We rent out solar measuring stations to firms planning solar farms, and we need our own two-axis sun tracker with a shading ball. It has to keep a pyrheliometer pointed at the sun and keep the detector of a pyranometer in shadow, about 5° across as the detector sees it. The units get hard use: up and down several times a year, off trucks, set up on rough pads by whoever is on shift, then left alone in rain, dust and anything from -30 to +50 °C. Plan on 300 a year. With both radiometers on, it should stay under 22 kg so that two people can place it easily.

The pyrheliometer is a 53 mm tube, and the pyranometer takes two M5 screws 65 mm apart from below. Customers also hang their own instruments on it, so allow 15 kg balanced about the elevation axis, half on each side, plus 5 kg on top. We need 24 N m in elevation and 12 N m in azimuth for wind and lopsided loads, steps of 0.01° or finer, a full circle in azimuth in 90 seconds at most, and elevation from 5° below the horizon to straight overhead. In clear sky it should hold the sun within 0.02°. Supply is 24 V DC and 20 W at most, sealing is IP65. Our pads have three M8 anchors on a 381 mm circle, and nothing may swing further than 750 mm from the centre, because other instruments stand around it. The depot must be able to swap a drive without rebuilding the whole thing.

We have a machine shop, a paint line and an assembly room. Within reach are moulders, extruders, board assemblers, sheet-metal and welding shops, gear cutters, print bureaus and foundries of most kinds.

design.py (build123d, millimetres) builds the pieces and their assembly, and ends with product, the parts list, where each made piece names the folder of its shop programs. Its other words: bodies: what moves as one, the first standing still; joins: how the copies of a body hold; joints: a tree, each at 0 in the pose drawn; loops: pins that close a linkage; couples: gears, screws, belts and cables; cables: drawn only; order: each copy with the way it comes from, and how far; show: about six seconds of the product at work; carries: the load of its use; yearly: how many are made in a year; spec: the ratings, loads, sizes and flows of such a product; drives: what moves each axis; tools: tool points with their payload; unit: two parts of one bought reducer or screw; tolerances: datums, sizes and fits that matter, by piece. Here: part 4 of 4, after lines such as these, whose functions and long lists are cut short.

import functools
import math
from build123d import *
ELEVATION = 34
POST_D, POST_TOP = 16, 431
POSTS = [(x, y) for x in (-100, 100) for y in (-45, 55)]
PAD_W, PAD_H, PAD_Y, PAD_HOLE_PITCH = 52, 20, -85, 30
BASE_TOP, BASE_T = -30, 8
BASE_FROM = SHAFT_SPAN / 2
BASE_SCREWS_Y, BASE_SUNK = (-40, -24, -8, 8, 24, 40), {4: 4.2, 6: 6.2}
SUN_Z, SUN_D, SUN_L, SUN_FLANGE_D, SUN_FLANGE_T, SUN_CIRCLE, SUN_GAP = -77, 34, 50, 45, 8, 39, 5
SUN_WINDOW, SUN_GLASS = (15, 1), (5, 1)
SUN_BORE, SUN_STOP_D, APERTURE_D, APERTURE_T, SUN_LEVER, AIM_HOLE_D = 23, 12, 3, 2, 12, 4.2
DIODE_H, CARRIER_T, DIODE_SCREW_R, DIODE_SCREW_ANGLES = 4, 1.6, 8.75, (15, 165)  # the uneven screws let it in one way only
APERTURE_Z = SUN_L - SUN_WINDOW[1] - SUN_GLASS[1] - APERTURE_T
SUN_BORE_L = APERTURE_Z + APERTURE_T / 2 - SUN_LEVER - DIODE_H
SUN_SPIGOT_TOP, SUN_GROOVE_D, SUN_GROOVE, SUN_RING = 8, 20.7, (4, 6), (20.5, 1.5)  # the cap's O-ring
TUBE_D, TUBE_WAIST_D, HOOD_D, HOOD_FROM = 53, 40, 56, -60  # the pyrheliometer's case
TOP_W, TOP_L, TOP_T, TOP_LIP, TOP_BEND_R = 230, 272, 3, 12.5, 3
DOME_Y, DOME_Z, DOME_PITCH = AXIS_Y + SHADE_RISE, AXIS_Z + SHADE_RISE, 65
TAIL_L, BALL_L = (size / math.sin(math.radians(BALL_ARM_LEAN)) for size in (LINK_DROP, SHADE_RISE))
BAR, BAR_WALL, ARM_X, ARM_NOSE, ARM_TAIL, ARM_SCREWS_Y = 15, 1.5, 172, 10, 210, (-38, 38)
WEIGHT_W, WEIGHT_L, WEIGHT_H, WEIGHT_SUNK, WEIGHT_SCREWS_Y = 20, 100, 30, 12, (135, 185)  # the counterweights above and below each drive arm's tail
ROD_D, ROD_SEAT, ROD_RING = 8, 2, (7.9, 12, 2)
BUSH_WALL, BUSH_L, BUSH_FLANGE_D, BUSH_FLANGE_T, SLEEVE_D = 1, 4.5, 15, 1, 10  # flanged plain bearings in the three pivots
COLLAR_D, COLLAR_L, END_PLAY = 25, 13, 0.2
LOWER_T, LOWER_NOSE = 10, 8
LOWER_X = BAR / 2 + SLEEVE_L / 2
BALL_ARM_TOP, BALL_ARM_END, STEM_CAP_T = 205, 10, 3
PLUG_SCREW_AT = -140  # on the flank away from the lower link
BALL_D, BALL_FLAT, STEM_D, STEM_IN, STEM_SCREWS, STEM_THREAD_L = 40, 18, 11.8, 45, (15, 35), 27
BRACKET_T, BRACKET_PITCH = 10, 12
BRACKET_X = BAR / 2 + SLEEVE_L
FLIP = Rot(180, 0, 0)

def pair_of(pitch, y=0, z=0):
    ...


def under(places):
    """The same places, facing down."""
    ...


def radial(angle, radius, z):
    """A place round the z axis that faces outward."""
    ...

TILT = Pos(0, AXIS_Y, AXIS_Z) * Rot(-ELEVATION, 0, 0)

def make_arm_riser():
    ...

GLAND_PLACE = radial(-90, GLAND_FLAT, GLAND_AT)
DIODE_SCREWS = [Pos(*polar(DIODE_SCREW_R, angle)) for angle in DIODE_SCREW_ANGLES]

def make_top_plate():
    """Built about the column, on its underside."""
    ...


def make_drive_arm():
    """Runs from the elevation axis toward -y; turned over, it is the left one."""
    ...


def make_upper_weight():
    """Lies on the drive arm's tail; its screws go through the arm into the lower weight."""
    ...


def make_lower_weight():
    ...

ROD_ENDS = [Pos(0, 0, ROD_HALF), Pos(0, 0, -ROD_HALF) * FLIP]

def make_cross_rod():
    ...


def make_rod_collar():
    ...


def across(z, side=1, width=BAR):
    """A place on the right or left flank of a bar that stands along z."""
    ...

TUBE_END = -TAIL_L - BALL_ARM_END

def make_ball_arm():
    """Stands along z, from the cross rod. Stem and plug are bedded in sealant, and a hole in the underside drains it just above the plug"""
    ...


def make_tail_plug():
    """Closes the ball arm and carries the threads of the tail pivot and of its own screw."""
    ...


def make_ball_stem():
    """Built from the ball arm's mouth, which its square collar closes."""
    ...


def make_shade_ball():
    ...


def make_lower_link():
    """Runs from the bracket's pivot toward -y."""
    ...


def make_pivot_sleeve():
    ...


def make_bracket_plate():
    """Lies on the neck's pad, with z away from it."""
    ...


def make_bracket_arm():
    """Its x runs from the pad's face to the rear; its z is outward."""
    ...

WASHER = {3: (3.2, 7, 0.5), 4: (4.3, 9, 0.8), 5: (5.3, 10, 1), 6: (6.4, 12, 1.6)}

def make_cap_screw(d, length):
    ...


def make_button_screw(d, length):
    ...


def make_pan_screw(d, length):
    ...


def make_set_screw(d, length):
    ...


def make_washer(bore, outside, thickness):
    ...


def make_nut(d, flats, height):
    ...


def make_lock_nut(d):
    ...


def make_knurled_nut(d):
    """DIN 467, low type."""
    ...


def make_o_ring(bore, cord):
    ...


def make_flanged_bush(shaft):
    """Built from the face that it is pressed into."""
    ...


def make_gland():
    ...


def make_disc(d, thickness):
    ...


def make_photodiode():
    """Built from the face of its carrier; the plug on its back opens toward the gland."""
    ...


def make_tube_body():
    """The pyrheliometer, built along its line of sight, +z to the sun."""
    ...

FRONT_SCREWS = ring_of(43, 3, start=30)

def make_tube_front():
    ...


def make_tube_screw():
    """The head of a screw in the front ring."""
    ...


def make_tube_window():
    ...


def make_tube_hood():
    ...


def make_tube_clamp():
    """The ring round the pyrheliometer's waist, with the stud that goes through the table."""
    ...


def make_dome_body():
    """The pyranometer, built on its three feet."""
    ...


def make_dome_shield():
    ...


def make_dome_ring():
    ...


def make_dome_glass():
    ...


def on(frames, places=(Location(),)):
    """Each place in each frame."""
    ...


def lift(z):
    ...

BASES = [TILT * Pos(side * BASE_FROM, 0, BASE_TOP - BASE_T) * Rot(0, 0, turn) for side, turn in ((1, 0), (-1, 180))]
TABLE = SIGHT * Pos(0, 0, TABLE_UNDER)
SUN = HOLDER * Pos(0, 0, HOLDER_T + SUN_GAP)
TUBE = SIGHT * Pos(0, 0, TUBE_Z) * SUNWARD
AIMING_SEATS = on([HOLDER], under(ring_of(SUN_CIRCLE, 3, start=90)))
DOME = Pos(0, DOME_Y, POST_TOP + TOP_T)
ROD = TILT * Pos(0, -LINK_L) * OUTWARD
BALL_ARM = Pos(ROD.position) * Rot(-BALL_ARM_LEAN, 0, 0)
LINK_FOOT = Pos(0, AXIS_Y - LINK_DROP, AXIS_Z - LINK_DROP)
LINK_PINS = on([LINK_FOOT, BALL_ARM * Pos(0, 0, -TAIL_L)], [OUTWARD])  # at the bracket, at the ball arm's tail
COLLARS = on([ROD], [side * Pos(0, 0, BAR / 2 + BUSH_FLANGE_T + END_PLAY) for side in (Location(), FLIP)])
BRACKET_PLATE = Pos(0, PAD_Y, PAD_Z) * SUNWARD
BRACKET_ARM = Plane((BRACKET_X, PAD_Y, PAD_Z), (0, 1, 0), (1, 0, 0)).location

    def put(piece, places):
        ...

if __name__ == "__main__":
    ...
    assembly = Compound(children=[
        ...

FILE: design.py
        SUN * Pos(0, 0, sum(SUN_GROOVE) / 2) * make_o_ring(*SUN_RING),  # Sun O-ring-1
        SUN * Pos(0, 0, APERTURE_Z + APERTURE_T) * make_disc(*SUN_GLASS),  # Sun glass-1
        SUN * Pos(0, 0, SUN_L - SUN_WINDOW[1]) * make_disc(*SUN_WINDOW),  # Sun window-1
        SUN * Pos(0, 0, SUN_BORE_L) * make_photodiode(),  # Photodiode-1
        *put(make_pan_screw(2, 6), on([SUN * Pos(0, 0, SUN_BORE_L - CARRIER_T)], under(DIODE_SCREWS))),  # Diode screw
        SUN * GLAND_PLACE * make_gland(),  # Gland-1
        *put(make_washer(*WASHER[3]), AIMING_SEATS),  # Aiming washer
        *put(make_cap_screw(3, 20), on(AIMING_SEATS, lift(WASHER[3][2]))),  # Aiming screw

        TUBE * make_tube_body(),  # Pyrheliometer body-1
        TUBE * Pos(0, 0, -HOOD_FROM) * make_tube_front(),  # Pyrheliometer front-1
        TUBE * Pos(0, 0, 2 - HOOD_FROM) * make_tube_window(),  # Pyrheliometer window-1
        *put(make_tube_screw(), on([TUBE * Pos(0, 0, -HOOD_FROM)], FRONT_SCREWS)),  # Pyrheliometer screw
        TUBE * Pos(0, 0, -HOOD_FROM) * make_tube_hood(),  # Pyrheliometer hood-1
        TUBE * make_tube_clamp(),  # Pyrheliometer clamp-1
        TABLE * FLIP * make_knurled_nut(4),  # Clamp nut-1

        Pos(0, 0, POST_TOP) * make_top_plate(),  # Top plate-1
        *put(make_button_screw(4, 12), [Pos(*at, POST_TOP + TOP_T) for at in POSTS]),  # Top plate screw
        DOME * make_dome_body(),  # Pyranometer body-1
        DOME * make_dome_shield(),  # Pyranometer shield-1
        DOME * make_dome_ring(),  # Pyranometer ring-1
        DOME * make_dome_glass(),  # Pyranometer dome-1
        *put(make_cap_screw(5, 25), on([DOME], under(pair_of(DOME_PITCH, z=-TOP_T)))),  # Pyranometer screw

        *put(make_arm_riser(), [TILT * Pos(side * ARM_X, 0, BASE_TOP) for side in (1, -1)]),  # Arm riser
        *put(make_drive_arm(), [TILT * Pos(side * ARM_X, 0) * Rot(0, turn, 0) for side, turn in ((1, 0), (-1, 180))]),  # Drive arm
        *put(make_cap_screw(6, 35), on(BASES, under([Pos(ARM_X - BASE_FROM, y, BASE_SUNK[6]) for y in ARM_SCREWS_Y]))),  # Arm screw
        *put(make_upper_weight(), [TILT * Pos(side * ARM_X, 0, BAR / 2) for side in (1, -1)]),  # Upper weight
        *put(make_lower_weight(), [TILT * Pos(side * ARM_X, 0, -BAR / 2) for side in (1, -1)]),  # Lower weight
        *put(make_cap_screw(6, 45), [TILT * Pos(side * ARM_X, y, BAR / 2 + WEIGHT_H - WEIGHT_SUNK) for side in (1, -1) for y in WEIGHT_SCREWS_Y]),  # Weight screw
        ROD * make_cross_rod(),  # Cross rod-1
        *put(make_washer(*ROD_RING), on(on([ROD], ROD_ENDS), lift(-ROD_SEAT - ROD_RING[2]))),  # Rod ring
        *put(make_washer(*WASHER[4]), on(on([ROD], ROD_ENDS), lift(BAR - ROD_SEAT))),  # Rod washer
        *put(make_cap_screw(4, 25), on(on([ROD], ROD_ENDS), lift(BAR - ROD_SEAT + WASHER[4][2]))),  # Rod screw
        *put(make_rod_collar(), COLLARS),  # Rod collar
        *put(make_set_screw(4, 8), on(COLLARS, [radial(0, ROD_D / 2 + 8, COLLAR_L / 2)])),  # Collar screw
        BALL_ARM * make_ball_arm(),  # Ball arm-1
        *put(make_flanged_bush(ROD_D), on([BALL_ARM], [across(0), across(0, -1)])),  # Pivot bush
        BALL_ARM * Pos(0, 0, TUBE_END) * make_tail_plug(),  # Tail plug-1
        BALL_ARM * Pos(0, 0, BALL_ARM_TOP) * make_ball_stem(),  # Ball stem-1
        *put(make_button_screw(4, 10), on([BALL_ARM], [across(BALL_ARM_TOP - z, -1) for z in STEM_SCREWS] + [across(PLUG_SCREW_AT, -1)])),  # Stem screw
        BALL_ARM * Pos(0, 0, BALL_L - BALL_FLAT) * FLIP * make_nut(10, 16, 5),  # Ball nut-1
        BALL_ARM * Pos(0, 0, BALL_L) * make_shade_ball(),  # Shade ball-1
        LINK_FOOT * Pos(LOWER_X, 0) * Rot(-ELEVATION, 0, 0) * make_lower_link(),  # Lower link-1
        *put(make_flanged_bush(SLEEVE_D), on(LINK_PINS, lift(LOWER_X + LOWER_T / 2) + under(lift(LOWER_X - LOWER_T / 2)))),  # Link bush
        *put(make_pivot_sleeve(), on(LINK_PINS, lift(BAR / 2))),  # Pivot sleeve
        *put(make_washer(*WASHER[6]), [LINK_PINS[0] * Pos(0, 0, BAR / 2) * FLIP, LINK_PINS[1] * Pos(0, 0, BRACKET_X)]),  # Pivot washer
        LINK_PINS[0] * Pos(0, 0, BRACKET_X + BRACKET_T) * make_washer(*WASHER[6]),  # Bracket washer-1
        LINK_PINS[0] * Pos(0, 0, BRACKET_X + BRACKET_T + WASHER[6][2]) * make_cap_screw(6, 35),  # Bracket pivot screw-1
        LINK_PINS[0] * Pos(0, 0, BAR / 2 - WASHER[6][2]) * FLIP * make_lock_nut(6),  # Pivot nut-1
        LINK_PINS[1] * Pos(0, 0, BRACKET_X + WASHER[6][2]) * make_cap_screw(6, 25),  # Tail pivot screw-1
        BRACKET_PLATE * make_bracket_plate(),  # Bracket plate-1
        *put(make_cap_screw(5, 20), on([BRACKET_PLATE], pair_of(PAD_HOLE_PITCH, z=BRACKET_T))),  # Pad screw
        BRACKET_ARM * make_bracket_arm(),  # Bracket arm-1
        *put(make_cap_screw(4, 20), [BRACKET_ARM * Pos(-BRACKET_T / 2, side * BRACKET_PITCH / 2, BRACKET_T) for side in (-1, 1)]),  # Bracket screw
    ])
